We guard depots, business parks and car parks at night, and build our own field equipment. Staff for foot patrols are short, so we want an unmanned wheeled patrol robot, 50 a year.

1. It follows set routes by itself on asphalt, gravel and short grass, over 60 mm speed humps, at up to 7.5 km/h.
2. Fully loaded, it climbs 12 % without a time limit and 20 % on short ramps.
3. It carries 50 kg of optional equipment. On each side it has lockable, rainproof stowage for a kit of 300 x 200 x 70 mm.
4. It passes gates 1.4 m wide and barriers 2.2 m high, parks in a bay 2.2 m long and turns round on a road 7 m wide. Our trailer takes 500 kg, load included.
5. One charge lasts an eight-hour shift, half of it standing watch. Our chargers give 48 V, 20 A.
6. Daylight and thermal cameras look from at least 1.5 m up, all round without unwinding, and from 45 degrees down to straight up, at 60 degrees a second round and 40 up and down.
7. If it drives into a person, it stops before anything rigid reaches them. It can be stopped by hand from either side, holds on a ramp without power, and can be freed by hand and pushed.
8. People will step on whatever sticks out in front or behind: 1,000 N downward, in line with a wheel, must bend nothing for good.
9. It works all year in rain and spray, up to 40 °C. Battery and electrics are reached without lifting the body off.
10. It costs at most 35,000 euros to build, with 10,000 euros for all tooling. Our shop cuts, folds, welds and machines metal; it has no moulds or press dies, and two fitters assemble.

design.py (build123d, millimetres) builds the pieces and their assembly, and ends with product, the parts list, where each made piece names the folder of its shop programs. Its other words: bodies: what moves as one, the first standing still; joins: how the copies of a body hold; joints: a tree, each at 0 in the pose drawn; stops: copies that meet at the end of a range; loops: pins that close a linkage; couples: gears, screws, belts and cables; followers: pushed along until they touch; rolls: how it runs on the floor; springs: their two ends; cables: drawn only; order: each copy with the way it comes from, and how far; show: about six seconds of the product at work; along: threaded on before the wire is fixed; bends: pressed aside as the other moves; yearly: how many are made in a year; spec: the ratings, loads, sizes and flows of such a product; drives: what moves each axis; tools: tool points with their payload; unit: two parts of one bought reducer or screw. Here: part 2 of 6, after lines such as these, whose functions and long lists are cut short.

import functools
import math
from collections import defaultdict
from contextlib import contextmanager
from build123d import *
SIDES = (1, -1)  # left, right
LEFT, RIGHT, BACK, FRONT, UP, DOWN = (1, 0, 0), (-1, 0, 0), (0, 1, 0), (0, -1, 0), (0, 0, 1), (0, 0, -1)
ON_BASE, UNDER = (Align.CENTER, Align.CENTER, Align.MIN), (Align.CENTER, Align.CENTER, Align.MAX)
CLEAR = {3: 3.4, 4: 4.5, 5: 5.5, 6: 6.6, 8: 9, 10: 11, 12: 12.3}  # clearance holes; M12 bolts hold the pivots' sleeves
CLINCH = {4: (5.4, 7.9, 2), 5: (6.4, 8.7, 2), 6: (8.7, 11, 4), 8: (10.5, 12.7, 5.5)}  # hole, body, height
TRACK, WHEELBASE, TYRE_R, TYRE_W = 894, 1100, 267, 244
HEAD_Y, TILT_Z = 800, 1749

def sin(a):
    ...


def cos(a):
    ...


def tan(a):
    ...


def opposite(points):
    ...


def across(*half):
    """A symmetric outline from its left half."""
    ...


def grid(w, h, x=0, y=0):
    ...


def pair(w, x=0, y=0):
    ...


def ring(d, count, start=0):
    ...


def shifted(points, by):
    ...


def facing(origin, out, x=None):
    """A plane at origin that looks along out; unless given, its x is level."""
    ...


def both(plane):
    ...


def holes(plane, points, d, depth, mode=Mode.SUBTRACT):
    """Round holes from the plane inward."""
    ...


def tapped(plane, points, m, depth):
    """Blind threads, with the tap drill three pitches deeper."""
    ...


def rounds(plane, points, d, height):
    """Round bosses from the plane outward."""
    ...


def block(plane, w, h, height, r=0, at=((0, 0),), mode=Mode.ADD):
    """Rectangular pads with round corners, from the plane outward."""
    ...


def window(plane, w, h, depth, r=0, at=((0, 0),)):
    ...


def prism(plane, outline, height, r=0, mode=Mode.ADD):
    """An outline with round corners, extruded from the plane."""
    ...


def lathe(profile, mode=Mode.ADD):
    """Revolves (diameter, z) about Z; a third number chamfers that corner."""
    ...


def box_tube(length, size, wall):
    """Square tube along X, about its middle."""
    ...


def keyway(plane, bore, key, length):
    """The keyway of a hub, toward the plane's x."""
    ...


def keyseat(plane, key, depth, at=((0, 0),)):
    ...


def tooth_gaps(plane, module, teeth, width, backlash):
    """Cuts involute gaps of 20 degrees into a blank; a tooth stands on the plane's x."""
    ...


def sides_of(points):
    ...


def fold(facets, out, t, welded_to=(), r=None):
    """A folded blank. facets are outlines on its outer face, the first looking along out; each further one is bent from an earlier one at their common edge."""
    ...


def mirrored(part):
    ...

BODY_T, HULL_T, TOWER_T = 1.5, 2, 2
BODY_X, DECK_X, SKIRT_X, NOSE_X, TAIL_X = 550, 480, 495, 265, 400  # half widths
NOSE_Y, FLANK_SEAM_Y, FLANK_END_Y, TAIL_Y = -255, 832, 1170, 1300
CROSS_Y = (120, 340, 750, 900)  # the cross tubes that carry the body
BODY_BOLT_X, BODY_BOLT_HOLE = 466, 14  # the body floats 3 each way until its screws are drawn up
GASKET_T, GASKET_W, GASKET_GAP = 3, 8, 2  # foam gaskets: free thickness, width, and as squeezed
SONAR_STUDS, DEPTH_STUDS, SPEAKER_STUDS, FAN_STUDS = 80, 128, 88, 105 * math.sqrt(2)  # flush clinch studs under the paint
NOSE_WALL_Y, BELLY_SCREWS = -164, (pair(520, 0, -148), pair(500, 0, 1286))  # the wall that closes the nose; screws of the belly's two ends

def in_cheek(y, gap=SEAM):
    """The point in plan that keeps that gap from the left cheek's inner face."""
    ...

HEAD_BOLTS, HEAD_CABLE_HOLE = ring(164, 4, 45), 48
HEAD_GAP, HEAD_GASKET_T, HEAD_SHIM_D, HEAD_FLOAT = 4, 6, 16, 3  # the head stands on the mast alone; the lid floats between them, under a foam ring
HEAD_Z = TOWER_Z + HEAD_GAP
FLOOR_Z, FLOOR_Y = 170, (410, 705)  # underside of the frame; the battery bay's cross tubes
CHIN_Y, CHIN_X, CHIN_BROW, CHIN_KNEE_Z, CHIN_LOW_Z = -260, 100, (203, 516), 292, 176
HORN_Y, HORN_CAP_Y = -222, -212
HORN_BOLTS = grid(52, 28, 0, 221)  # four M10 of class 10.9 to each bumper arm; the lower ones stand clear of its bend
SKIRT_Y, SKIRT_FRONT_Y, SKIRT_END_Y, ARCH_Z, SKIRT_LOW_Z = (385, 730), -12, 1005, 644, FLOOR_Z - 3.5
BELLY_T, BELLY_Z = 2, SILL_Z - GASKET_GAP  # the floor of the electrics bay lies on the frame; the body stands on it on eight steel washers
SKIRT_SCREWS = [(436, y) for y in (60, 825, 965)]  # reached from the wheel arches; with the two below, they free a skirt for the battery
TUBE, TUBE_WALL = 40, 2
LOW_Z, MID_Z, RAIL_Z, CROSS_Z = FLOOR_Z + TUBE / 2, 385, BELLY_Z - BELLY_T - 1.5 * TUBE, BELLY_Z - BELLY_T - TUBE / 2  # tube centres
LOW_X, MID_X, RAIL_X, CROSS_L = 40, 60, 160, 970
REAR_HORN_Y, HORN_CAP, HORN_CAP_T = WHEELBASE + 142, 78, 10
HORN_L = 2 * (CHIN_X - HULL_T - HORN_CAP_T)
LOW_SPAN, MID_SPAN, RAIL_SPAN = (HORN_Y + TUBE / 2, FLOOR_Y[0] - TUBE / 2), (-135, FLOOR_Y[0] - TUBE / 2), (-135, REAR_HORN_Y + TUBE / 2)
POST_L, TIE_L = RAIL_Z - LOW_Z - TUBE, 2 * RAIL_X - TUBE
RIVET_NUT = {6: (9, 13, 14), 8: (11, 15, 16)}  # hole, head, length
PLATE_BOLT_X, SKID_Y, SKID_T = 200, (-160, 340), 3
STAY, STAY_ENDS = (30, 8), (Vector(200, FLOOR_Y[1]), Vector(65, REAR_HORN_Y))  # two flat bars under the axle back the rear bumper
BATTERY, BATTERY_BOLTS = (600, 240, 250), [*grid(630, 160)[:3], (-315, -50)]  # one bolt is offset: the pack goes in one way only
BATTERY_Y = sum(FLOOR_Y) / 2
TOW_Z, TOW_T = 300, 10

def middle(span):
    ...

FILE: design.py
def make_cross_tube():
    with BuildPart() as p:
        box_tube(CROSS_L, TUBE, TUBE_WALL)
        holes(Plane.XY.offset(TUBE / 2), pair(2 * PLATE_BOLT_X), RIVET_NUT[8][0], TUBE_WALL)
        holes(Plane.XY.offset(TUBE / 2), pair(2 * BODY_BOLT_X), BODY_BOLT_HOLE, TUBE_WALL)
        holes(facing((0, 0, -TUBE / 2), DOWN), pair(2 * BODY_BOLT_X), 25, TUBE_WALL)  # the body screw and its key pass here
    return p.part


def make_lower_rail():
    with BuildPart() as p:
        box_tube(LOW_SPAN[1] - LOW_SPAN[0], TUBE, TUBE_WALL)
        holes(facing((0, 0, -TUBE / 2), DOWN), [(y - middle(LOW_SPAN), 0) for y in SKID_Y], RIVET_NUT[6][0], TUBE_WALL)
    return p.part


def plain_tube(length):
    with BuildPart() as p:
        box_tube(length, TUBE, TUBE_WALL)
    return p.part


def make_middle_rail():
    return plain_tube(MID_SPAN[1] - MID_SPAN[0])


def make_top_rail():
    return plain_tube(RAIL_SPAN[1] - RAIL_SPAN[0])


def make_post():
    return plain_tube(POST_L)


def make_tie_tube():
    return plain_tube(TIE_L)


def make_horn_tube():
    with BuildPart() as p:
        box_tube(HORN_L, TUBE, TUBE_WALL)
        holes(facing((0, 0, -TUBE / 2), DOWN), pair(2 * STAY_ENDS[1].X), RIVET_NUT[8][0], TUBE_WALL)  # for the stays; drains in the front tube
    return p.part


def make_bumper_stay():
    (w, t), pitch = STAY, (STAY_ENDS[1] - STAY_ENDS[0]).length
    with BuildPart() as p:
        block(Plane.XY, pitch + w, w, -t, w / 2)
        holes(Plane.XY, pair(pitch), CLEAR[8], t)
    return p.part


def make_tow_eye():
    with BuildPart() as p:
        with BuildSketch(Plane.XY.offset(-TOW_T / 2)):
            Polygon((0, -40), (48, -30), (48, 30), (0, 40), align=None)
            with Locations((48, 0)):
                Circle(30)
                Circle(16, mode=Mode.SUBTRACT)
        extrude(amount=TOW_T)
    return p.part


def make_horn_cap():
    with BuildPart() as p:
        block(Plane.XY, HORN_CAP, HORN_CAP, HORN_CAP_T, 3, [(0, FLOOR_Z + HORN_CAP / 2)])
        holes(Plane.XY.offset(HORN_CAP_T), HORN_BOLTS, 10, HORN_CAP_T)
    return p.part


def make_battery_tray():
    w = (FLOOR_Y[1] - FLOOR_Y[0] - TUBE) / 2
    floor = [(a * (CROSS_L / 2 - 45), b * w, 0) for a, b in ((1, 1), (-1, 1), (-1, -1), (1, -1))]
    with BuildPart() as p:
        fold([floor, *[[a, b, (*b[:2], 30), (*a[:2], 30)] for a, b in sides_of(floor)[::2]]], DOWN, HULL_T)
        holes(Plane.XY.offset(HULL_T), BATTERY_BOLTS, CLINCH[6][0], HULL_T)
    return p.part


def make_skid_plate():
    with BuildPart() as p:
        block(Plane.XY, 160, 630, -SKID_T, 10, [(0, 62)])
        holes(Plane.XY, [(s * LOW_X, y) for s in SIDES for y in SKID_Y], CLEAR[6], SKID_T)
    return p.part


# ---------------------------------------------------------------- bumpers
BAR, BAR_WALL, BAR_L, BAR_Y, BAR_Z = 30, 2.5, 1150, -390, FLOOR_Z + 15
EDGE_H, EDGE_DEPTH = 25, 45
EDGE_FOOT, EDGE_WALL = 10, 3
EDGE_CRUSH = EDGE_DEPTH - EDGE_FOOT - EDGE_WALL  # more than the robot's way to a stop from 0.3 m/s
ARM_T, ARM_BEND, ARM_FLANGE, GUSSET_T = 5, 10, 32, 6  # a person may step on the bar's end
GUSSET_SCREWS, EDGE_SCREWS = grid(24, 20, 142, BAR_Y + 43), pair(200) + pair(1000)


def make_bumper_bar():
    with BuildPart() as p:
        box_tube(BAR_L, BAR, BAR_WALL)
        holes(Plane.XZ.offset(BAR / 2), EDGE_SCREWS, CLEAR[5], BAR_WALL)
        holes(facing((0, BAR / 2, 0), BACK), EDGE_SCREWS, 11, BAR_WALL)  # the screw passes here
    return p.part


def make_bumper_gusset():
    root = BAR_Y + BAR / 2
    with BuildPart() as p:
        prism(Plane.XY.offset(-GUSSET_T / 2), [(112, root), (290, root), (290, root + 6), (168, root + 52), (112, root + 52)], GUSSET_T, 2)
        holes(Plane.XY.offset(GUSSET_T / 2), GUSSET_SCREWS, 6, GUSSET_T)
    return p.part


@functools.cache
def make_bumper_arm_left():
    low, top, front, rear = FLOOR_Z + GUSSET_T, FLOOR_Z + HORN_CAP, BAR_Y + BAR / 2 + 4, HORN_CAP_Y + HORN_CAP / 2
    web = [(CHIN_X, y, z) for y, z in ((front, low), (rear, low), (rear, top), (rear - HORN_CAP, top), (CHIN_Y - 20, low + 45), (front, low + 30))]
    with BuildPart() as p:
        fold([web, web[:2] + [(CHIN_X + dx, y, low) for dx, y in ((ARM_FLANGE, rear), (ARM_FLANGE, front + 70), (66, front + 46), (66, front))]], RIGHT, ARM_T, r=ARM_BEND)
        holes(Plane.YZ.offset(CHIN_X + ARM_T), shifted(HORN_BOLTS, (HORN_CAP_Y, 0)), CLEAR[10], ARM_T)
        holes(Plane.XY.offset(low + ARM_T), GUSSET_SCREWS, CLEAR[6], ARM_T)
    return p.part


def make_bumper_arm_right():
    return mirrored(make_bumper_arm_left())


# ---------------------------------------------------------------- front suspension, left side, in x and z
LOWER_PIVOT, UPPER_PIVOT = (84, 215), (104, 375)
LOWER_BALL_X, UPPER_BALL_X, BALL_RISE = 364, 342, 77  # the kingpin leans 8 degrees
PIVOT_TUBE, PIVOT_WALL, PIVOT_L, BUSH_FLANGE, CASTOR_SHIM = 25, 2, 200, 4, 12
PIVOT_SLEEVE = 16  # steel, clamped by the bolt: the bushes turn on it
CASTOR = math.degrees(math.asin(CASTOR_SHIM / 2 / BALL_RISE))
BULKHEAD_Y, BULKHEAD_T = PIVOT_L / 2 + BUSH_FLANGE + CASTOR_SHIM / 2 + 0.2, 6  # inner faces
LEG_D, LEG_WALL, LEG_FOOT_Y, LEG_TOP_Y, NOTCH_D, NOTCH_LAND = 22, 2, 78, 15, PIVOT_TUBE + 0.2, 8
BLOCK_T, BLOCK_W, BLOCK_EYE, BALL_SEAT = 25, 56, 50, 35  # the blocks into which the ball joints are pressed
LOWER_REACH, UPPER_REACH, DAMPER_REACH = 42, 106, 85  # from the ball: the blocks' inner ends, and the damper's eye
KNUCKLE_PLACE = Pos(0, 0, TYRE_R) * Rot(-CASTOR, 0, 0)
LOWER_BALL, UPPER_BALL = ((KNUCKLE_PLACE * Pos(x, 0, z)).position for x, z in ((LOWER_BALL_X, -BALL_RISE), (UPPER_BALL_X, BALL_RISE)))
WEB_X, KNUCKLE_W, LUG_T, STUD_RISE, SPINDLE_SEAT = (380, 398), 50, 14, 26, 25
EYE_W, EYE_PLAY, EYE_RISE, EYE_LUG_T, EYE_HOLE = 24, 0.5, 27, 4, 10.3  # the dampers' eyes; the play on each side takes the welded lugs' scatter
DAMPER_L, DAMPER_STROKE, SPRING_SEATS = 290, 36, (62, 252)  # stroke to each side: 50 at a front wheel
SPRING_D, SPRING_WIRE, SPRING_COILS, SPRING_FREE = 60, 8, 12, 231  # 1000 N at ride height, 120 N at full droop


def arm_plane(pivot, ball):
    """A wishbone's own frame, x from its pivot to its ball, and its length."""
    origin = Vector(pivot[0], ball.Y, pivot[1])
    return Plane(origin, ball - origin, (ball - origin).cross(Vector(BACK))), (ball - origin).length


(LOWER_ARM, LOWER_L), (UPPER_ARM, UPPER_L) = arm_plane(LOWER_PIVOT, LOWER_BALL), arm_plane(UPPER_PIVOT, UPPER_BALL)
FRONT_EYE = UPPER_ARM.from_local_coords((UPPER_L - DAMPER_REACH, 0, BLOCK_T / 2 + EYE_RISE))
FRONT_TOP_X = 225
FRONT_TOP = Vector(FRONT_TOP_X, FRONT_EYE.Y, FRONT_EYE.Z + math.sqrt(DAMPER_L ** 2 - (FRONT_EYE.X - FRONT_TOP_X) ** 2))
LOWER_RUN, UPPER_RUN = LOWER_L - LOWER_REACH, UPPER_L - UPPER_REACH


def leg_of(run):
    """Length and splay of a wishbone's leg, from the pivot's axis to the block."""
    spread = LEG_FOOT_Y - LEG_TOP_Y
    return math.hypot(run, spread), math.degrees(math.atan2(spread, run))


def wishbone_leg(run):
    length, splay = leg_of(run)
    with BuildPart() as p:
        rounds(Plane.YZ, [(0, 0)], LEG_D, length + LEG_D)
        holes(Plane.YZ, [(0, 0)], LEG_D - 2 * LEG_WALL, -length - LEG_D)
        split(bisect_by=Plane((length, 0, 0), UP, (cos(splay), sin(splay), 0)), keep=Keep.BOTTOM)
        split(bisect_by=Plane((NOTCH_LAND / cos(splay), 0, 0), UP, (cos(splay), sin(splay), 0)), keep=Keep.TOP)
        holes(Plane((0, 0, 0), UP, (-sin(splay), cos(splay), 0)).offset(LEG_D), [(0, 0)], NOTCH_D, 2 * LEG_D)  # notch
    return p.part


def make_lower_leg():
    return wishbone_leg(LOWER_RUN)


def make_upper_leg():
    return wishbone_leg(UPPER_RUN)


def sleeve(outer, inner, length, start=0):
    with BuildPart() as p:
        lathe([(inner, start), (outer, start), (outer, start + length), (inner, start + length)])
    return p.part


def make_pivot_tube():
    return sleeve(PIVOT_TUBE, PIVOT_TUBE - 2 * PIVOT_WALL, PIVOT_L, -PIVOT_L / 2)


def joint_block(reach, bore=BALL_SEAT):
    """About the ball."""
    with BuildPart() as p:
        with BuildSketch(Plane.XY.offset(-BLOCK_T / 2)):
            Polygon((-reach, -BLOCK_W / 2), (0, -BLOCK_EYE / 2), (0, BLOCK_EYE / 2), (-reach, BLOCK_W / 2), align=None)
            Circle(BLOCK_EYE / 2)
            Circle(bore / 2, mode=Mode.SUBTRACT)
        extrude(amount=BLOCK_T)
    return p.part


def make_joint_block():
    return joint_block(UPPER_REACH)


def make_lower_joint_block():
    return joint_block(LOWER_REACH)


def make_eye_lug():
    with BuildPart() as p:
        with BuildSketch(Plane.XY.offset(-EYE_LUG_T / 2)):
            Polygon((-19, -EYE_RISE), (19, -EYE_RISE), (15, 0), (-15, 0), align=None)
            Circle(15)
            Circle(EYE_HOLE / 2, mode=Mode.SUBTRACT)
        extrude(amount=EYE_LUG_T)
    return p.part


def make_damper_lug():
    x, z = RAIL_X + TUBE / 2, RAIL_Z + TUBE / 2
    with BuildPart() as p:
        prism(Plane.XY.offset(-EYE_LUG_T / 2), [(x, z - 36), (x + 8, z - 36), (x + 16, FRONT_TOP.Z - 28), (FRONT_TOP.X + 18, FRONT_TOP.Z - 16), (FRONT_TOP.X + 18, FRONT_TOP.Z + 20),
                                               (x - 6, FRONT_TOP.Z + 20), (x - 36, z + 6), (x - 36, z), (x, z)], EYE_LUG_T, 2)
        holes(Plane.XY.offset(EYE_LUG_T / 2), [(FRONT_TOP.X, FRONT_TOP.Z)], EYE_HOLE, EYE_LUG_T)
    return p.part


def make_knuckle():
    """In the frame of the wheel's axis, x outward."""
    top = BALL_RISE - STUD_RISE
    outline = [(WEB_X[1], -top), (WEB_X[1], top - 12), (WEB_X[1] - 12, top), (UPPER_BALL_X - 17, top), (UPPER_BALL_X - 17, top - LUG_T), (WEB_X[0], top - LUG_T),
               (WEB_X[0], LUG_T - top), (LOWER_BALL_X - 17, LUG_T - top), (LOWER_BALL_X - 17, -top)]
    with BuildPart() as p:
        prism(Plane.XZ.offset(-KNUCKLE_W / 2), outline, KNUCKLE_W)
        fillet([e for e in p.edges().filter_by(Axis.Y) if abs(e.center().X - WEB_X[0]) < 0.1], 5.5)
        holes(Plane.YZ.offset(WEB_X[1]), [(0, 0)], SPINDLE_SEAT, WEB_X[1] - WEB_X[0])
        holes(Plane.XY.offset(top), [(UPPER_BALL_X, 0)], 12.1, LUG_T)
        holes(Plane.XY.offset(LUG_T - top), [(LOWER_BALL_X, 0)], 12.1, LUG_T)
    return p.part


RACK_DEPTH, STEER_ARM_T, STEER_ARM_TOP, TIE_RISE = 25, 14, 5, 18
ARM_GUSSET, ARM_GUSSET_T = 30, 15
TIE_Z = STEER_ARM_TOP + TIE_RISE
RACK_Y = BULKHEAD_Y - RACK_DEPTH
TIE_BALL = (332, (RACK_Y - TIE_Z * sin(CASTOR)) / cos(CASTOR))  # the tie rod's outer ball, in line with the rack
CALIPER_X, CALIPER_LUG_T, CALIPER_BOLTS = 392, 8, [(-72, z) for z in (-25, 25)]


def make_steering_arm():
    x, y = TIE_BALL
    with BuildPart() as p:
        prism(Plane.XY.offset(-STEER_ARM_T / 2), [(WEB_X[1], KNUCKLE_W / 2), (WEB_X[1], 56), (x + 6, y + 16), (x - 16, y + 16), (x - 16, y - 8), (WEB_X[0] - 4, KNUCKLE_W / 2)], STEER_ARM_T, 3)
        holes(Plane.XY.offset(STEER_ARM_T / 2), [TIE_BALL], 10.2, STEER_ARM_T)
    return p.part


def make_arm_gusset():
    """Two of them carry the steering arm's root over the height of the knuckle's web."""
    with BuildPart() as p:
        prism(Plane.XY.offset(-ARM_GUSSET_T / 2), [(0, 0), (ARM_GUSSET, 0), (ARM_GUSSET, 8), (8, ARM_GUSSET), (0, ARM_GUSSET)], ARM_GUSSET_T)
    return p.part


def make_caliper_lug():
    with BuildPart() as p:
        prism(Plane.XY.offset(-CALIPER_LUG_T / 2), [(-KNUCKLE_W / 2, -38), (-KNUCKLE_W / 2, 38), (-85, 38), (-85, -38)], CALIPER_LUG_T, 3)
        holes(Plane.XY.offset(CALIPER_LUG_T / 2), CALIPER_BOLTS, CLEAR[8], CALIPER_LUG_T)
    return p.part


# Hubs: z runs along the wheel's axis from the robot's middle
HUB_X, HUB_FLANGE_X, HUB_FACE_X, HUB_END_X, OUTER_BEARING_X = 412, 462, 474, 484, 458
HUB_D, HUB_FLANGE_D, HUB_PILOT = 80, 134, 60
WHEEL_BOLTS, DISC_SCREWS = ring(110, 4), ring(68, 4, 45)  # four M10 on PCD 110
DISC_D, DISC_T, DISC_PILOT, AXLE_D, AXLE_KEY, REAR_NUT_X = 170, 4.5, 56, 25, (8, 7, 50), 470
BEARINGS = {6205: (25, 52, 15), 6204: (20, 47, 14), 6002: (15, 32, 9), 6001: (12, 28, 8), 6804: (20, 32, 7)}
SPINDLE_THREADS = ((WEB_X[0] - 13, WEB_X[0] + 1), (OUTER_BEARING_X + 41, OUTER_BEARING_X + 13))  # M20 x 1.5, from the tips


def make_spindle():
    (start, _), (end, thread) = SPINDLE_THREADS
    with BuildPart() as p:
        lathe([(0, start), (20, start, 1.2), (20, WEB_X[0] + 4), (SPINDLE_SEAT + 0.03, WEB_X[0] + 4, 0.5), (SPINDLE_SEAT + 0.03, WEB_X[1]), (33, WEB_X[1], 0.5), (33, HUB_X, 0.5), (24.99, HUB_X),
               (24.99, HUB_X + 14), (24, HUB_X + 15), (24, OUTER_BEARING_X - 3), (19.99, OUTER_BEARING_X - 1), (19.99, thread), (20, thread + 0.1), (20, end, 1.2), (0, end)])
    return p.part


def make_bearing_spacer():
    """The nut clamps both inner rings against it; it is 0.1 longer than the hub's shoulders are apart."""
    start = HUB_X + BEARINGS[6205][2]
    with BuildPart() as p:
        lathe([(24.1, start, 0.3), (32, start, 0.3), (32, OUTER_BEARING_X - 8), (28, OUTER_BEARING_X - 4), (28, OUTER_BEARING_X, 0.3), (24.1, OUTER_BEARING_X, 0.3)])
    return p.part


def hub(bore):
    with BuildPart() as p:
        lathe([(52.4, HUB_X), (52.4, HUB_X - 4), (DISC_PILOT - 0.04, HUB_X - 4, 0.5), (DISC_PILOT - 0.04, HUB_X), (HUB_D, HUB_X, 1), (HUB_D, HUB_FLANGE_X, 2),
               (HUB_FLANGE_D, HUB_FLANGE_X, 1), (HUB_FLANGE_D, HUB_FACE_X, 1), (HUB_PILOT - 0.1, HUB_FACE_X), (HUB_PILOT - 0.1, HUB_END_X, 1), *bore])
        holes(Plane.XY.offset(HUB_FACE_X), WHEEL_BOLTS, 10, HUB_FACE_X - HUB_FLANGE_X)
        tapped(facing((0, 0, HUB_X), DOWN), DISC_SCREWS, 6, 14)
    return p.part


def make_front_hub():
    return hub([(46.99, HUB_END_X, 0.5), (46.99, OUTER_BEARING_X - 0.1), (42, OUTER_BEARING_X - 0.1), (42, HUB_X + 15), (51.99, HUB_X + 15), (51.99, HUB_X + 0.5)])


def make_rear_hub():
    with BuildPart() as p:
        add(hub([(47, HUB_END_X, 0.5), (47, REAR_NUT_X), (AXLE_D, REAR_NUT_X), (AXLE_D, HUB_X, 0.5)]))
        keyway(Plane.XY.offset(REAR_NUT_X), AXLE_D, AXLE_KEY, REAR_NUT_X - HUB_X)
    return p.part


def brake_disc(stock):
    """With so much stock for the grinder on its faces and in its bore."""
    face, t = Plane.XY.offset(stock), DISC_T + 2 * stock
    with BuildPart() as p:
        rounds(face, [(0, 0)], DISC_D, -t)
        holes(face, [(0, 0)], DISC_PILOT - 2 * stock, t)
        holes(face, DISC_SCREWS, CLEAR[6], t)
        holes(face, ring(100, 8, 22.5), 15, t)
        holes(face, ring(134, 12) + ring(152, 12, 15), 6.5, t)
    return p.part


def make_brake_disc():
    return brake_disc(0)


# ---------------------------------------------------------------- steering gear
RACK_D, RACK_PLAY, RACK_L, RACK_Z, RACK_PITCH_LINE, RACK_GAPS = 22, 0.05, 205, 307, 6, 25
STEER_MODULE, STEER_TEETH, STEER_BACKLASH, STEER_RANGE = 1.5, 18, 0.1, 170
PINION_Z = RACK_Z - RACK_PITCH_LINE - STEER_MODULE * STEER_TEETH / 2
RACK_FLAT = (RACK_GAPS + 0.8) * math.pi * STEER_MODULE
RACK_BOX, GUIDE_SPIGOT, GUIDE_L, INNER_BALL_GAP = (108, 60, 90), (32, 22), 8, 18  # the rack's ends meet the guides 0.4 past the servo's range
GUIDE_D, GUIDE_RELIEF = 38, (21.5, 1)  # a second bore, set off toward the teeth, keeps their edges off the bronze
RACK_BOX_SCREWS = [(s * 44, z) for s in SIDES for z in (-34, -4)]
STEER_KEY, STEER_KEY_Z, PINION_END, SERVO_SHAFT = (5, 5, 40), 46, 77.5, (1, 72)
RACK_BOX_THREAD, RACK_THREAD, PINION_THREAD, PINION_TEETH_Z = 13, 20, 11, (-RACK_DEPTH - 12, -RACK_DEPTH + 12)
END_CAP = (22, 7)  # bore and width of a sealing end cap, in a shaft seal's seat to DIN 3760
PINION_BORES = [(31.99, RACK_DEPTH + 16), (27.99, RACK_DEPTH + 24), (END_CAP[0], RACK_BOX[1])]  # two bearing seats, and the way for the anvil that backs inner ring and pinion under the press
TIE_INNER, TIE_OUTER = Vector(RACK_L / 2 + INNER_BALL_GAP, RACK_Y, RACK_Z), (KNUCKLE_PLACE * Pos(*TIE_BALL, TIE_Z)).position
TIE_ROD_L, TIE_ROD_D, TIE_THREAD = 140, 18, 28
GAITER_SEAT = (19, 28)  # on the rack end's stud, from its ball
STEER_AT = facing((0, BULKHEAD_Y, PINION_Z), BACK)  # on the bulkhead's front face; z points rearward, y up


def make_bulkhead():
    top = RAIL_Z - TUBE / 2
    ear = LOW_X + TUBE / 2 + 0.5
    face = Plane.XY.offset(BULKHEAD_T)
    with BuildPart() as p:
        prism(Plane.XY, across((ear, LOW_Z + TUBE / 2), (ear, LOW_Z), (LOWER_PIVOT[0] + 22, LOW_Z), (UPPER_PIVOT[0] + 22, UPPER_PIVOT[1] - 20), (UPPER_PIVOT[0] + 22, 420), (RAIL_X + 16, top - 30), (RAIL_X + 16, top)), BULKHEAD_T, 2)
        window(face, TUBE + 1.2, TUBE + 1.2, BULKHEAD_T, 3.8, pair(2 * MID_X, 0, MID_Z + 0.5))  # the rails lie on the windows' sills, with room for the tube's tolerance
        prism(Plane.XY, across((88, 435), (132, top - 36)), BULKHEAD_T, 15, Mode.SUBTRACT)
        holes(face, [LOWER_PIVOT, UPPER_PIVOT, *opposite([LOWER_PIVOT, UPPER_PIVOT])], CLEAR[12], BULKHEAD_T)
        holes(face, [(0, PINION_Z)], 26, BULKHEAD_T)
        holes(face, [(x, PINION_Z + z) for x, z in RACK_BOX_SCREWS], CLEAR[6], BULKHEAD_T)
    return p.part


def make_rack_box():
    """The pinion's axis is z; the back lies on z = 0."""
    w, depth, h = RACK_BOX
    with BuildPart() as p:
        Box(w, h, depth, align=UNDER)
        for bore in PINION_BORES:
            holes(Plane.XY, [(0, 0)], *bore)
        holes(facing((w / 2, RACK_Z - PINION_Z, -RACK_DEPTH), LEFT, BACK), [(0, 0)], GUIDE_SPIGOT[0], w)
        tapped(Plane.XY, RACK_BOX_SCREWS, 6, RACK_BOX_THREAD)
    return p.part


def make_rack_guide():
    (d, length), (relief, offset) = GUIDE_SPIGOT, GUIDE_RELIEF
    with BuildPart() as p:
        lathe([(RACK_D, -length, 0.5), (d + 0.06, -length, 0.8), (d + 0.06, 0), (GUIDE_D, 0, 0.5), (GUIDE_D, GUIDE_L, 1), (RACK_D, GUIDE_L, 0.5)])
        holes(Plane.XY.offset(GUIDE_L), [(0, -offset)], relief, GUIDE_L + length)
    return p.part


def make_rack_gaiter():  # its two ear clips are left off
    """From the guide's collar, over the ball joint, to the plain seat on its stud."""
    ball, rod, folds = TIE_INNER.X - RACK_BOX[0] / 2, TIE_OUTER - TIE_INNER, 8
    pitch = (ball - GUIDE_L + 2) / folds
    bellows = [(32 if k % 2 else 44.5, GUIDE_L + 4 + k * pitch / 2) for k in range(2 * folds + 1)]
    inside = [(GUIDE_D - 0.9, 0.5), (GUIDE_D - 0.9, GUIDE_L + 0.5), *bellows]
    cuff = Plane((0, 0, ball), LEFT, (0, rod.Z, rod.X)).offset(GAITER_SEAT[1])
    with BuildPart() as p:
        lathe([(0, 0.5), *[(d + 3, z) for d, z in inside], (20, ball + 18), (0, ball + 18)])
        rounds(cuff, [(0, 0)], 15, -12)
        lathe([(0, 0.5), *inside, (19, ball + 16.5), (0, ball + 16.5)], Mode.SUBTRACT)
        holes(cuff, [(0, 0)], 11.4, 14)
    return p.part


def make_rack():
    """Along z, its teeth toward +x."""
    m, tip = STEER_MODULE, RACK_PITCH_LINE + STEER_MODULE
    half = lambda x: math.pi * m / 4 + STEER_BACKLASH / 2 + (x - RACK_PITCH_LINE) * tan(20)
    with BuildPart() as p:
        lathe([(0, -RACK_L / 2), (RACK_D - RACK_PLAY, -RACK_L / 2, 1), (RACK_D - RACK_PLAY, RACK_L / 2, 1), (0, RACK_L / 2)])
        window(Plane.YZ.offset(RACK_D), RACK_D, RACK_FLAT, RACK_D - tip)
        with BuildSketch(Plane.XZ):
            with GridLocations(0, math.pi * m, 1, RACK_GAPS):
                Polygon(*[(x, s * half(x)) for x, s in ((tip, 1), (tip - 2.25 * m, 1), (tip - 2.25 * m, -1), (tip, -1))], align=None)
        extrude(amount=RACK_D, both=True, mode=Mode.SUBTRACT)
        for s in SIDES:
            tapped(facing((0, 0, s * RACK_L / 2), (0, 0, s)), [(0, 0)], 12, RACK_THREAD)
    return p.part


PINION_SEATS = [(12.01, PINION_TEETH_Z[0] - 12, PINION_TEETH_Z[0] - 4), (15.01, -9, BULKHEAD_T + SERVO_SHAFT[0])]  # diameter, from, to


def make_steering_pinion():
    """z = 0 at the back of the rack box."""
    tip, (a, b) = STEER_MODULE * (STEER_TEETH + 2), PINION_TEETH_Z
    (front, nose, collar), (rear, shoulder, step) = PINION_SEATS
    with BuildPart() as p:
        lathe([(0, nose), (front, nose, 0.5), (front, collar), (16, collar), (16, a), (tip, a), (tip, b), (19, b), (19, shoulder), (rear, shoulder), (rear, step),
               (13.98, step), (13.98, PINION_END, 0.5), (0, PINION_END)])
        tapped(Plane.XY.offset(PINION_END), [(0, 0)], 5, PINION_THREAD)
        tooth_gaps(Plane.XY.offset(a), STEER_MODULE, STEER_TEETH, b - a, STEER_BACKLASH)
        keyseat(Plane((7, 0, STEER_KEY_Z), UP, LEFT), STEER_KEY, 3)
    return p.part


def make_tie_rod():
    with BuildPart() as p:
        lathe([(0, -TIE_ROD_L / 2), (TIE_ROD_D, -TIE_ROD_L / 2, 0.5), (TIE_ROD_D, TIE_ROD_L / 2, 0.5), (0, TIE_ROD_L / 2)])
        for s in SIDES:
            tapped(facing((0, 0, s * TIE_ROD_L / 2), (0, 0, s)), [(0, 0)], 12, TIE_THREAD)
        holes(Plane.YZ.offset(TIE_ROD_D), [(0, 0)], 6.5, 2 * TIE_ROD_D)  # for a tommy bar
    return p.part


# ---------------------------------------------------------------- rear swing arm
PAD_Z, SADDLE_T = 30, 10  # the axle's pads, above its centre
SWING_Y, SWING_Z, SWING_SPAN, SWING_TIE_Y, SWING_SLEEVE = 770, TYRE_R + PAD_Z + SADDLE_T + TUBE / 2, (745, WHEELBASE + 50), 860, 52
SADDLE_BOLTS = grid(66, 84)
REAR_EYE = Vector(RAIL_X, 1010, SWING_Z + TUBE / 2 + EYE_RISE)
REAR_TOP_Z = RAIL_Z - TUBE / 2 - EYE_RISE
REAR_TOP = Vector(RAIL_X, REAR_EYE.Y - math.sqrt(DAMPER_L ** 2 - (REAR_TOP_Z - REAR_EYE.Z) ** 2), REAR_TOP_Z)
SWING_SHIM = 2  # at each end of a sleeve, chosen to fill the clevis
CLEVIS_T = 4
CLEVIS_X = SWING_SLEEVE / 2 + BUSH_FLANGE + 0.2 + SWING_SHIM + CLEVIS_T


def make_swing_tube():
    with BuildPart() as p:
        box_tube(SWING_SPAN[1] - SWING_SPAN[0], TUBE, TUBE_WALL)
        holes(Plane.XZ.offset(TUBE / 2), [(SWING_Y - middle(SWING_SPAN), 0)], PIVOT_TUBE, TUBE)
    return p.part


def make_swing_sleeve():
    return sleeve(PIVOT_TUBE, PIVOT_TUBE - 2 * PIVOT_WALL, SWING_SLEEVE, -SWING_SLEEVE / 2)


def make_saddle():
    with BuildPart() as p:
        block(Plane.XY, 96, 114, SADDLE_T, 8)
        holes(Plane.XY.offset(SADDLE_T), SADDLE_BOLTS, 10, SADDLE_T)
    return p.part

def make_clevis():
    """About the pivot, which lies along x."""
    y = FLOOR_Y[1] + TUBE / 2 - SWING_Y
    back = across((CLEVIS_X, y, 32), (CLEVIS_X, y, -32))
    ear = back[:2] + [(CLEVIS_X, b, z) for b, z in ((y + 20, -32), (10, -19), (19, -9), (19, 9), (10, 19), (y + 20, 32))]
    with BuildPart() as p:
        fold([back, ear, opposite(ear)], FRONT, CLEVIS_T, r=5)
        holes(Plane.YZ.offset(CLEVIS_X), [(0, 0)], CLEAR[12], 2 * CLEVIS_X)
    return p.part


# ---------------------------------------------------------------- tower frame and equipment plate
PLATE_T, PLATE_Z, PLATE_W, PLATE_SPAN = 5, BELLY_Z, 800, (85, 1015)
PLATE_TOP = Plane.XY.offset(PLATE_Z + PLATE_T)
MAST, MAST_PLATE_T, MAST_TOP_T, MAST_SHIM = 25, 6, 8, 2 * HEAD_GAP + TOWER_T  # the shims drop through the tower's lid, and are chosen to suit it
MAST_Y, MAST_FOOT_Z, MAST_TOP_Z = middle(CROSS_Y[2:]), PLATE_Z + PLATE_T + MAST_PLATE_T, HEAD_Z - MAST_SHIM - MAST_TOP_T
MAST_LEAN = 3.5  # the legs lean inward, so that the tower's rain traps pass over the mast
MAST_L, MAST_TOP_X = (MAST_TOP_Z - MAST_FOOT_Z) / cos(MAST_LEAN), RAIL_X - (MAST_TOP_Z - MAST_FOOT_Z) * tan(MAST_LEAN)
CONTACTOR = ((85, 55, 70), 5)
# name: place on the plate and turn, case (length, width, height), sockets on its lid
UNITS = {  # under the two hatches
         "Computer": ((-298, 275, 90), (240, 170, 70), 9), "Safety relay": ((250, 262, 90), (204, 45, 90), 14), "Fuse box": ((306, 262, 90), (200, 50, 40), 13),
         "Branch fuses": ((358, 300, 90), (94, 40, 30), 6), "Left terminals": ((300, 110, 0), (150, 36, 30), 10), "Right terminals": ((-300, 110, 0), (150, 36, 30), 10),
         # beside them
         "Converter 24 V": ((165, 260, 90), (130, 80, 45), 2), "Converter 12 V": ((-160, 250, 90), (110, 70, 35), 2), "Lidar box": ((-160, 420, 90), (80, 50, 30), 3),
         # under the sensor bay
         "Vision computer": ((0, 335, 0), (150, 100, 55), 3), "Ethernet switch": ((0, 500, 0), (200, 70, 35), 13),
         # under the tower, behind its door
         "Main fuse": ((-120, 625, 0), (80, 35, 35), 2), "Precharge unit": ((-120, 690, 0), (80, 45, 35), 3), "Contactor": ((125, 630, 0), *CONTACTOR), "Contactor 2": ((125, 695, 0), *CONTACTOR),
         "Traction controller": ((0, MAST_Y, 0), (190, 120, 60), 8), "Radio router": ((105, 968, 0), (170, 80, 40), 8), "Inertial unit": ((-100, 960, 0), (50, 50, 25), 1)}
BOARD_AT, BOARD, BOARD_SCREWS, BOARD_RISE = (0, 225), (140, 90), grid(130, 80), 8
BOARD_PLUGS = {"supply": (-44, 36), "safety": (44, 37), "traction": (22, 37), "steering": (2, 37), "computer": (-18, 37), "brake": (-46, -37), "call": (-62, 0), "right": (-8, -37), "left": (38, -37),
               "right lock": (-62, 14), "left lock": (62, -6)}
BRAKE_AT = (0, 130)  # the brake actuator's nose; it pushes toward +x
ACTUATOR_SCREWS, CYLINDER_SCREWS, BRAKE_STROKE = [(-20, 28), (-20, -28), (-120, 28), (-120, -28)], grid(50, 52, 105), 20
PLATE_WAYS = [(0, 420), (0, 590), (0, 660)]  # glands for the leads to battery, drives and brakes
GLANDS = {"Steering gland": [(9, -6, 11), (-9, -6, 5), (0, 12, 5)], "Battery gland": [(11, -6, 10), (-11, -6, 10), (0, 12, 10)], "Axle gland": [(9, 0, 20), (-12, -10, 5), (-12, 8, 5), (-4, 17, 4)]}  # x, y and diameter of each lead
HOSE, HOSE_TIES = 6.5, ((-40,), (200, 460, 640))  # the brake hoses run along the top rails, front ones inside, rear ones outside
HOSE_WAYS, EDGE_WAYS = ((114, 45), (235, 62)), [(200, -95), (120, 1205)]  # grommets in the belly: front and rear hoses, and the contact edges' leads
BELLY_X, SEAL_W = SKIRT_X - 5, 24
BELLY_DRAINS = grid(824, 220, 0, BATTERY_Y)  # in the lee of skirts and liners
BELLY_FRONT = [(BELLY_X, SKIRT_FRONT_Y + 39), (BELLY_X, BELLY_X - in_cheek(0, 2)[0]), in_cheek(NOSE_WALL_Y + 4, 2)]
BELLY_REAR = [(BELLY_X, SKIRT_END_Y + 1), (BELLY_X, 1227), (TAIL_X + 6, TAIL_Y)]
SIDE_SEAL_SPAN, BODY_WASHER = (BELLY_FRONT[0][1], BELLY_REAR[0][1]), (28, BODY_BOLT_HOLE, GASKET_GAP)
BELLY_UNDER = facing((0, 0, BELLY_Z - BELLY_T), DOWN, RIGHT)
# Air comes in through the tower's louvres and mats, passes over the plate, and is blown out downward between the front bulkheads
FAN_XY, FAN_HOLE, FAN_GUARD = (62, -50), 115, (252, 150, 45)
FAN_AT = both(facing((*FAN_XY, BELLY_Z - BELLY_T), DOWN, (1, 1, 0)))


def unit_screws(name):
    return pair(UNITS[name][1][0] + 14)


def on_plate(name, points):
    """Points of a unit, in the plate's plan."""
    x, y, turn = UNITS[name][0]
    return [(x + a * cos(turn) - b * sin(turn), y + a * sin(turn) + b * cos(turn)) for a, b in points]


UNIT_SCREWS = [q for name in UNITS for q in on_plate(name, unit_screws(name))]
BRAKE_SCREWS = shifted(ACTUATOR_SCREWS + CYLINDER_SCREWS, BRAKE_AT)
BELLY_WINDOWS = [(a + TUBE / 2 + 5, b - TUBE / 2 - 5) for a, b in zip(CROSS_Y, CROSS_Y[1:])]  # the equipment plate covers these, and gives its heat off through them


def make_belly():
    top = Plane.XY.offset(BELLY_T)
    with BuildPart() as p:
        prism(Plane.XY, across(*BELLY_FRONT[:0:-1], *BELLY_REAR[1:]), BELLY_T, 3)
        for a, b in BELLY_WINDOWS:
            window(top, PLATE_W - 50, b - a, BELLY_T, 15, [(0, (a + b) / 2)])
        holes(top, [(x, y) for x, y in UNIT_SCREWS + BRAKE_SCREWS if not any(a < y < b for a, b in BELLY_WINDOWS)], 7, BELLY_T)  # room for the screws' tips
        holes(top, [(s * PLATE_BOLT_X, y) for s in SIDES for y in CROSS_Y], RIVET_NUT[8][1] + 2, BELLY_T)
        holes(top, [(s * BODY_BOLT_X, y) for s in SIDES for y in CROSS_Y], BODY_BOLT_HOLE, BELLY_T)
        holes(top, BELLY_SCREWS[0] + BELLY_SCREWS[1], 7.5, BELLY_T)
        holes(top, [*HOSE_WAYS, *opposite(HOSE_WAYS), *EDGE_WAYS, *BELLY_DRAINS], 12, BELLY_T)
        holes(top, SKIRT_SCREWS + opposite(SKIRT_SCREWS), CLINCH[6][0], BELLY_T)
        holes(top, pair(2 * FAN_XY[0], 0, FAN_XY[1]), FAN_HOLE, BELLY_T)
        holes(top, [tuple(seat.from_local_coords((*q, 0)))[:2] for seat in FAN_AT for q in pair(FAN_STUDS)], 4, BELLY_T)
    return p.part


def belly_seal(edge, inward, screws):
    """Foam tape along one end of the belly, drawn at its free thickness."""
    (x, y), corner, end = edge
    mitre = inward * SEAL_W * tan(22.5)
    inner = [(x - SEAL_W, y), (x - SEAL_W, corner[1] + mitre), (end[0] - abs(mitre), end[1] + inward * SEAL_W)]
    with BuildPart() as p:
        prism(Plane.XY, [*across(*edge), *across(*inner)[::-1]], GASKET_T)
        holes(Plane.XY.offset(GASKET_T), screws, 12.4, GASKET_T)
    return p.part


def make_front_seal():
    return belly_seal(BELLY_FRONT, 1, BELLY_SCREWS[0])


def make_rear_seal():
    return belly_seal(BELLY_REAR, -1, BELLY_SCREWS[1])


def make_side_seal():
    with BuildPart() as p:
        block(Plane.XY, GASKET_W, SIDE_SEAL_SPAN[1] - SIDE_SEAL_SPAN[0], GASKET_T, at=[(0, middle(SIDE_SEAL_SPAN))])
    return p.part


def make_fan_guard():
    """Open fore and aft; its sides and floor keep the wheels' spray from the fans."""
    w, length, h = FAN_GUARD
    floor = across((w / 2, -length / 2, -h), (w / 2, length / 2, -h))
    side = floor[:2] + [(w / 2, length / 2, 0), (w / 2, -length / 2, 0)]
    with BuildPart() as p:
        fold([floor, side, opposite(side)], DOWN, BELLY_T)
    return p.part


def make_equipment_plate():
    top = Plane.XY.offset(PLATE_T)
    with BuildPart() as p:
        block(Plane.XY, PLATE_W, PLATE_SPAN[1] - PLATE_SPAN[0], PLATE_T, 15, [(0, middle(PLATE_SPAN))])
        holes(top, [(s * PLATE_BOLT_X, y) for s in SIDES for y in CROSS_Y], CLEAR[8], PLATE_T)
        holes(top, PLATE_WAYS, 50, PLATE_T)
        holes(top, UNIT_SCREWS + BRAKE_SCREWS, 5, PLATE_T)
        holes(top, shifted(BOARD_SCREWS, BOARD_AT), 3, PLATE_T)
    return p.part


def make_mast_leg():
    with BuildPart() as p:
        box_tube(MAST_L + MAST, MAST, TUBE_WALL)
        for s, keep in zip(SIDES, (Keep.BOTTOM, Keep.TOP)):
            split(bisect_by=Plane((s * MAST_L / 2, 0, 0), UP, (cos(MAST_LEAN), -sin(MAST_LEAN), 0)), keep=keep)
    return p.part


def make_mast_foot():
    top, span = Plane.XY.offset(MAST_PLATE_T), CROSS_Y[3] - CROSS_Y[2]
    with BuildPart() as p:
        block(Plane.XY, 2 * PLATE_BOLT_X + 26, span + 44, MAST_PLATE_T, 10)
        window(top, 270, span - 20, MAST_PLATE_T, 15)
        holes(top, grid(2 * PLATE_BOLT_X, span), CLEAR[8], MAST_PLATE_T)
    return p.part


def make_mast_top():
    top = Plane.XY.offset(MAST_TOP_T)
    with BuildPart() as p:
        block(Plane.XY, round(2 * MAST_TOP_X) + MAST + 9, CROSS_Y[3] - CROSS_Y[2] + MAST + 17, MAST_TOP_T, 6, [(0, MAST_Y - HEAD_Y - 3)])
        holes(top, HEAD_BOLTS, 8, MAST_TOP_T)
        holes(top, [(0, 0)], HEAD_CABLE_HOLE, MAST_TOP_T)
    return p.part


def bare_board(size, screws):
    with BuildPart() as p:
        block(Plane.XY, *size, 1.6)
        holes(Plane.XY.offset(1.6), screws, 3.2, 1.6)
    return p.part


def make_vehicle_board():
    return bare_board(BOARD, BOARD_SCREWS)


# ---------------------------------------------------------------- pan-tilt head: z from the pedestal's foot, looking along -y
NECK_D, NECK_H, FOOT_D, FOOT_T, NECK_ROOM_H, SLIP_RING_D = 130, 46, 198, 8, 38, 16
HOUSING_X, HOUSING_Y, HOUSING_R, WALL_T = 75, 70, 58, 12  # half sizes under the cover
FLOOR_H, TILT_H = NECK_H + 2, TILT_Z - HEAD_Z
RING_H, RING, RING_WAY = FLOOR_H + WALL_T - 2, (20, 70, 12), 47  # crossed roller bearing
RING_INNER_SCREWS, RING_OUTER_SCREWS = ring(28, 6), ring(57, 6, 30)
GEAR_MODULE, WHEEL_TEETH, PINION_TEETH, GEAR_W, GEAR_BACKLASH = 1, 60, 20, 10, 0.05
RING_SPIGOT = (19.98, 4)  # pedestal and pan wheel are centred in the bearing's bore
MOTOR_OFFSET = (24, 32)  # the pinion from the wheel's centre, along and across the motor; 40 apart
MOTOR_SCREWS, MOTOR_POSTS, MOTOR_PLATE_T = grid(48, 30, -11), [(25, 13), (-4, -25), (-50, -23)], 3
PAN_POST, TILT_POST, POST_D, POST_THREAD = 28, 21, 10, 11
POST_FOOT, POST_TOP, MOTOR_PILOT = 8, 6, 13  # reamed holes, which set the gears' centres: floor or wall, motor plate, and the motor's boss
PIN, PIN_DEPTH = (6, 20), 8  # dowels and the tilt's stop pin; how deep they and the posts stand in a wall
PIN_SEAT, PIN_SLOT = PIN_DEPTH + 2, 8  # depth of a wall's two dowel seats; the second is a slot of this length, which leaves their distance free
HOME_R, HOME_HOLE, HOME_GAP, HOME_L = 22, 5.5, 0.8, 30  # with the head straight ahead, a proximity switch finds a hole in the pan wheel, and the end of a slot in the tilt wheel
TILT_RANGE, TILT_OVERRUN, STOP_SLOT_W = (-45, 90), 2, PIN[0] + 0.5  # the stop pin runs in that slot, and meets its ends just past the range
STOP_SLOT_END = 180 - 8.5  # degrees from straight down, by way of the rear; the switch is at 180
STOP_ANGLE = STOP_SLOT_END - TILT_RANGE[1] - TILT_OVERRUN
STOP_SLOT_START, STOP_PIN = STOP_ANGLE + TILT_RANGE[0] - TILT_OVERRUN, (HOME_R * sin(STOP_ANGLE), -HOME_R * cos(STOP_ANGLE))
HOME_AT = (HOME_R - MOTOR_OFFSET[0], MOTOR_OFFSET[1])
SLIP_RING_SCREWS = ring(42, 3, 30)
INNER_X = HOUSING_X - WALL_T
PAN_MOTOR_AT = Plane((MOTOR_OFFSET[1], -MOTOR_OFFSET[0], FLOOR_H + WALL_T + PAN_POST + MOTOR_PLATE_T), FRONT, DOWN)
TILT_MOTOR_AT = Plane((TILT_POST + MOTOR_PLATE_T - INNER_X, -MOTOR_OFFSET[1], TILT_H + MOTOR_OFFSET[0]), UP, RIGHT)
WALL_SCREWS, COVER_SCREWS_H = grid(2 * HOUSING_X - WALL_T, 84), (FLOOR_H + 36, TILT_H)
WALL_PINS = grid(2 * HOUSING_X - WALL_T, 52)
WALL_FOOT, (WALL_HOLE, WALL_SLOT) = Plane((0, FLOOR_H + WALL_T - TILT_H, -WALL_T / 2), LEFT, FRONT), pair(2 * WALL_PINS[0][1])  # the edge that a wall stands on, and its dowels' seats
HEAD_BOARD, HEAD_BOARD_SCREWS, HEAD_BOARD_RISE = (64, 62), grid(56, 54), 6
HEAD_BOARD_AT, HEAD_PLUGS = facing((-INNER_X, 34, 97), LEFT), {"slip ring": (-27, 1), "pan": (0, -25), "tilt": (0, 25), "load": (26, 0), "pan home": (17, -17), "tilt home": (26.5, 14.5)}
TILT_KEY, TILT_BORE, TILT_HUB_X, TILT_HUB_L, TILT_WHEEL_X = (5, 5, 11), 10, HOUSING_X + 1.5, 14, 50
TILT_D, TILT_COLLAR, TILT_SEAL, TILT_SEAT, HUB_SCREWS = 20, 23, 28, (31.99, 7), ring(36, 4, 45)  # bearing 6804
YOKE_T, YOKE_W, YOKE_H = 4, 84, 83
YOKE_X = TILT_HUB_X + TILT_HUB_L + YOKE_T
CASE_X, CASE_TOP_X, CASE_EAVE, CASE_H, CASE_Y = 163, 137, 178, 205, 128  # heights from the tilt axis
CASE_SCREWS, BRIDGE_SCREWS = pair(190, 0, YOKE_H + 14), grid(130, 50) + grid(44, 50)
SEARCHLIGHT_X, LAMP_H, SEARCHLIGHT, BEACON_D, LAMP_SCREWS = 102, 156, (72, 76), 78, [(0, -105), (0, -55)]
POD_W, POD_H, POD_L, POD_CHAMFER, POD_LENS = 120, 122, 212, 16, (-8, 34)  # lens: height and diameter
POD_X = YOKE_X + POD_W / 2
SHADE_Y, SHADE_LOW, SHADE_SCREWS = (-135, 124), -40, pair(150)
POD_CAMERA_SCREWS, POD_KEY_HOLE, POD_DRAINS = [(0, -30), (0, 30)], 50, [(0, -92), (0, 92)]
POD_WAY, LID_SCREWS = (74, 186), [q for y in (-86, 0, 86) for q in pair(88, 0, y)]  # six screws draw the sunshade down onto washers on the rim, which set the gasket's squeeze
POD_FACE_SCREWS = [*pair(100, 0, 50), *pair(84, 0, -46)]


def make_pedestal():
    with BuildPart() as p:
        lathe([(104, 0, 0.5), (FOOT_D, 0, 0.5), (FOOT_D, FOOT_T, 1), (NECK_D, FOOT_T), (NECK_D, NECK_H, 1), (35, NECK_H), (35, RING_H, 0.5),
               (RING_SPIGOT[0], RING_H), (RING_SPIGOT[0], RING_H + RING_SPIGOT[1], 0.5), (SLIP_RING_D, RING_H + RING_SPIGOT[1]), (SLIP_RING_D, NECK_ROOM_H), (104, NECK_ROOM_H)])
        holes(Plane.XY.offset(FOOT_T), HEAD_BOLTS, CLEAR[8], FOOT_T)
        holes(Plane.XY.offset(RING_H), RING_INNER_SCREWS, CLEAR[3], RING_H - NECK_ROOM_H)
        holes(Plane.XY.offset(NECK_H), SLIP_RING_SCREWS, 3, NECK_H - NECK_ROOM_H)
    return p.part


def make_head_gasket():
    """Drawn at its free thickness."""
    top = Plane.XY.offset(HEAD_GASKET_T)
    with BuildPart() as p:
        rounds(top, [(0, 0)], FOOT_D, -HEAD_GASKET_T)
        holes(top, [(0, 0)], NECK_D, HEAD_GASKET_T)
        holes(top, HEAD_BOLTS, HEAD_SHIM_D, HEAD_GASKET_T)
    return p.part


def motor_post(length):
    """z = 0 under the motor plate; its foot is pressed in."""
    top = 0.2 - MOTOR_PLATE_T
    with BuildPart() as p:
        lathe([(0, top), (POST_TOP - 0.02, top, 0.3), (POST_TOP - 0.02, 0), (POST_D, 0, 0.3), (POST_D, length, 0.3), (POST_FOOT + 0.03, length), (POST_FOOT + 0.03, length + PIN_DEPTH, 0.5), (0, length + PIN_DEPTH)])
        tapped(facing((0, 0, top), DOWN), [(0, 0)], 4, POST_THREAD)
    return p.part


def make_pan_post():
    return motor_post(PAN_POST)


def make_tilt_post():
    return motor_post(TILT_POST)


def posts_of(motor):
    return [motor.from_local_coords((*q, 0)) for q in MOTOR_POSTS]


def make_head_floor():
    top = Plane.XY.offset(WALL_T)
    with BuildPart() as p:
        Box(2 * HOUSING_X, 2 * HOUSING_Y, WALL_T, align=ON_BASE)
        holes(top, [(0, 0)], RING[1], FLOOR_H + WALL_T - RING_H)
        holes(top, [(0, 0)], RING_WAY, WALL_T)
        holes(top, RING_OUTER_SCREWS, 3, WALL_T)
        holes(top, [(q.X, q.Y) for q in posts_of(PAN_MOTOR_AT)], POST_FOOT, WALL_T)
        holes(top, WALL_PINS, PIN[0], WALL_T)
        holes(top, WALL_SCREWS, CLEAR[5], WALL_T)
    return p.part


def head_wall(drive_side):
    """About the tilt axis; its inner face is z = 0 and y is up."""
    with BuildPart() as p:
        prism(Plane.XY, across((HOUSING_Y, WALL_FOOT.origin.Y), (HOUSING_Y, HOUSING_Y)), -WALL_T)
        fillet(p.edges().filter_by(Axis.Z).group_by(Axis.Y)[-1], HOUSING_R)
        holes(Plane.XY, [(0, 0)], *TILT_SEAT)
        holes(Plane.XY, [(0, 0)], TILT_SEAL, WALL_T)
        tapped(WALL_FOOT, pair(2 * WALL_SCREWS[0][1]), 5, 12)
        holes(WALL_FOOT, [WALL_HOLE], PIN[0], PIN_SEAT)
        window(WALL_FOOT, PIN_SLOT, PIN[0], PIN_SEAT, PIN[0] / 2, [WALL_SLOT])
        for s in SIDES:
            tapped(Plane((s * HOUSING_Y, -TILT_H, -WALL_T / 2), BACK, (s, 0, 0)), [(h, 0) for h in COVER_SCREWS_H], 4, 9)
        if drive_side:
            holes(Plane.XY, [(q.Y, q.Z - TILT_H) for q in posts_of(TILT_MOTOR_AT)], POST_FOOT, PIN_DEPTH + 1.2)
            holes(Plane.XY, [STOP_PIN], PIN[0], PIN_DEPTH + 1.2)
            tapped(Plane.XY, shifted(HEAD_BOARD_SCREWS, (HEAD_BOARD_AT.origin.Y, HEAD_BOARD_AT.origin.Z - TILT_H)), 3, 6)
    return p.part


def make_head_wall():
    return head_wall(False)


def make_head_drive_wall():
    return head_wall(True)


def make_head_cover():
    y, top = HOUSING_Y + TOWER_T, TILT_H + HOUSING_Y + TOWER_T
    lid = across((HOUSING_X, -y, top), (HOUSING_X, y, top))
    with BuildPart() as p:
        fold([lid, *[[a, b, (*b[:2], FLOOR_H), (*a[:2], FLOOR_H)] for a, b in sides_of(lid)[1::2]]], UP, TOWER_T, r=HOUSING_R)
        holes(Plane.XZ.offset(y), [(s * WALL_SCREWS[0][0], h) for s in SIDES for h in COVER_SCREWS_H], CLEAR[4], 2 * y)
    return p.part


def make_motor_plate():
    with BuildPart() as p:
        prism(Plane.XY, [(31, 20), (31, -4), (20, -21), (2, -30.5), (-56, -30.5), (-56, 20), *shifted([(-7, -12), (-7, 7), (7, 7), (7, -12)], HOME_AT)], MOTOR_PLATE_T, 3)
        holes(Plane.XY.offset(MOTOR_PLATE_T), [HOME_AT], CLEAR[5], MOTOR_PLATE_T)
        holes(Plane.XY.offset(MOTOR_PLATE_T), MOTOR_SCREWS, CLEAR[4], MOTOR_PLATE_T)
        holes(Plane.XY.offset(MOTOR_PLATE_T), MOTOR_POSTS, POST_TOP, MOTOR_PLATE_T)
        holes(Plane.XY.offset(MOTOR_PLATE_T), [(0, 0)], MOTOR_PILOT, MOTOR_PLATE_T)
    return p.part


def head_wheel(bore, hub):
    tip = GEAR_MODULE * (WHEEL_TEETH + 2)
    with BuildPart() as p:
        lathe([(bore, hub[0][1], 0.5), *hub, (hub[-1][0], 0), (tip, 0), (tip, GEAR_W), (bore, GEAR_W, 0.5)])
        tooth_gaps(Plane.XY, GEAR_MODULE, WHEEL_TEETH, GEAR_W, GEAR_BACKLASH)
    return p.part


def make_pan_wheel():
    with BuildPart() as p:
        add(head_wheel(SLIP_RING_D, [(RING_SPIGOT[0], -2 - RING_SPIGOT[1], 0.5), (RING_SPIGOT[0], -2), (35, -2)]))
        holes(Plane.XY.offset(GEAR_W), RING_INNER_SCREWS, CLEAR[3], GEAR_W + 2)
        holes(Plane.XY.offset(GEAR_W), [(0, -HOME_R)], HOME_HOLE, GEAR_W)
    return p.part


def make_tilt_wheel():
    with BuildPart() as p:
        add(head_wheel(TILT_D, [(23.5, TILT_WHEEL_X + GEAR_W - INNER_X)]))
        keyway(Plane.XY.offset(GEAR_W), TILT_D, TILT_KEY, GEAR_W + 3)
        with BuildSketch():
            SlotArc(Edge.make_circle(HOME_R, start_angle=STOP_SLOT_START, end_angle=STOP_SLOT_END), STOP_SLOT_W)
        extrude(amount=GEAR_W, dir=UP, mode=Mode.SUBTRACT)
    return p.part


HEAD_PINION = (3.5, 10.5, 20)  # from the motor's face: hub, teeth, end


def make_head_pinion():
    (hub_z, teeth_z, end), tip = HEAD_PINION, GEAR_MODULE * (PINION_TEETH + 2)
    with BuildPart() as p:
        lathe([(8, hub_z, 0.3), (17, hub_z, 0.3), (17, teeth_z), (tip, teeth_z), (tip, end), (8, end, 0.3)])
        tooth_gaps(Plane.XY.offset(teeth_z), GEAR_MODULE, PINION_TEETH, end - teeth_z, GEAR_BACKLASH)
        holes(Plane((8.5, 0, (hub_z + teeth_z) / 2), UP, LEFT), [(0, 0)], 4, 8.5)
    return p.part


TILT_KEYS_X = (-TILT_HUB_X - TILT_HUB_L / 2, -(INNER_X + TILT_WHEEL_X) / 2, TILT_HUB_X + TILT_HUB_L / 2)
TILT_SLOT, TILT_SLOT_X = (48, 10), 24  # the leads enter the shaft here


def make_tilt_shaft():
    end = TILT_HUB_X + TILT_HUB_L
    with BuildPart() as p:
        lathe([(TILT_BORE, -end), (TILT_D - 0.01, -end, 0.5), (TILT_D - 0.01, -TILT_WHEEL_X), (TILT_COLLAR, -TILT_WHEEL_X), (TILT_COLLAR, INNER_X), (TILT_D - 0.01, INNER_X), (TILT_D - 0.01, end, 0.5), (TILT_BORE, end)])
        keyseat(Plane((10, 0, 0), UP, LEFT), TILT_KEY, 3, [(x, 0) for x in TILT_KEYS_X])
        window(Plane((12, 0, 0), UP, LEFT), *TILT_SLOT, 12, TILT_SLOT[1] / 2, [(TILT_SLOT_X, 0)])
    return p.part


def make_tilt_hub():
    with BuildPart() as p:
        lathe([(TILT_D, 0, 0.5), (50, 0, 0.5), (50, TILT_HUB_L, 0.5), (TILT_D, TILT_HUB_L, 0.5)])
        keyway(Plane.XY.offset(TILT_HUB_L), TILT_D, TILT_KEY, TILT_HUB_L)
        holes(Plane.XY.offset(TILT_HUB_L), HUB_SCREWS, 5, TILT_HUB_L)
        holes(Plane((0, 25, TILT_HUB_L / 2), UP, BACK), [(0, 0)], 5, 25)
    return p.part


def make_yoke():
    bridge = across((YOKE_X, -YOKE_W / 2, YOKE_H), (YOKE_X, YOKE_W / 2, YOKE_H))
    arm = bridge[:2] + [(YOKE_X, y, z) for y, z in ((YOKE_W / 2, -12), (22, -32), (-22, -32), (-YOKE_W / 2, -12))]
    with BuildPart() as p:
        fold([bridge, arm, opposite(arm)], UP, YOKE_T, r=5)
        holes(Plane.YZ.offset(YOKE_X), HUB_SCREWS, CLEAR[5], 2 * YOKE_X)
        holes(Plane.YZ.offset(YOKE_X), [(0, 0)], 16, 2 * YOKE_X)
        holes(Plane.XY.offset(YOKE_H), BRIDGE_SCREWS, 4, YOKE_T)
    return p.part


CASE_SECTION = [(CASE_TOP_X, CASE_H), (CASE_X, CASE_EAVE), (CASE_X, YOKE_H)]
CASE_HALF = [[(a[0], -CASE_Y, a[1]), (a[0], CASE_Y, a[1]), (b[0], CASE_Y, b[1]), (b[0], -CASE_Y, b[1])] for a, b in zip(CASE_SECTION, CASE_SECTION[1:])]
CASE = [across(*CASE_HALF[0][:2]), *CASE_HALF, *map(opposite, CASE_HALF)]
CASE_FRONT = across(*[(x, -CASE_Y, z) for x, z in CASE_SECTION])
CASE_WAYS = pair(2 * (YOKE_X + 26), 0, 40)  # leads from the pods


def make_case_hood():
    with BuildPart() as p:
        fold(CASE, UP, TOWER_T, [CASE_FRONT])
        holes(Plane.YZ.offset(CASE_X), CASE_SCREWS, CLEAR[4], 2 * CASE_X)
    return p.part


def make_case_front():
    face = Plane.XZ.offset(CASE_Y)
    with BuildPart() as p:
        fold([CASE_FRONT], FRONT, TOWER_T, CASE)
        window(face, SEARCHLIGHT[0] + 1, SEARCHLIGHT[1] + 1, TOWER_T, 24.5, pair(2 * SEARCHLIGHT_X, 0, LAMP_H))
        holes(face, [(0, LAMP_H)], BEACON_D + 1, TOWER_T)
    return p.part


def make_case_tray():
    x, front = CASE_X - TOWER_T, TOWER_T + 0.5 - CASE_Y
    floor = across((x, front, YOKE_H), (x, CASE_Y - 8, YOKE_H), (x - 6, CASE_Y - 8, YOKE_H), (x - 6, CASE_Y, YOKE_H))
    rim = floor[:2] + [(x, CASE_Y - 8, YOKE_H + 26), (x, front, YOKE_H + 26)]
    back = across(*[(a, CASE_Y, z) for a, z in ((x - 6, YOKE_H), (x - 6, YOKE_H + 10), (x - 0.5, YOKE_H + 16), (x - 0.5, CASE_EAVE - 2), (CASE_TOP_X - 2, CASE_H - TOWER_T - 0.5))])
    with BuildPart() as p:
        fold([floor, rim, opposite(rim), back], DOWN, TOWER_T)
        holes(Plane.YZ.offset(x), CASE_SCREWS, CLINCH[4][0], 2 * x)
        holes(Plane.XY.offset(YOKE_H + TOWER_T), BRIDGE_SCREWS, CLEAR[4], TOWER_T)
        holes(Plane.XY.offset(YOKE_H + TOWER_T), [(s * SEARCHLIGHT_X, y) for s in (-1, 0, 1) for _, y in LAMP_SCREWS], CLEAR[4], TOWER_T)
        holes(Plane.XY.offset(YOKE_H + TOWER_T), CASE_WAYS, 12, TOWER_T)
    return p.part


POD_SECTION = [(POD_W / 2 - POD_CHAMFER, -POD_H / 2), (POD_W / 2, POD_CHAMFER - POD_H / 2), (POD_W / 2, POD_H / 2)]
POD_HALF = [[(a[0], -POD_L / 2, a[1]), (a[0], POD_L / 2, a[1]), (b[0], POD_L / 2, b[1]), (b[0], -POD_L / 2, b[1])] for a, b in zip(POD_SECTION, POD_SECTION[1:])]
POD = [across(*POD_HALF[0][:2]), *POD_HALF, *map(opposite, POD_HALF)]
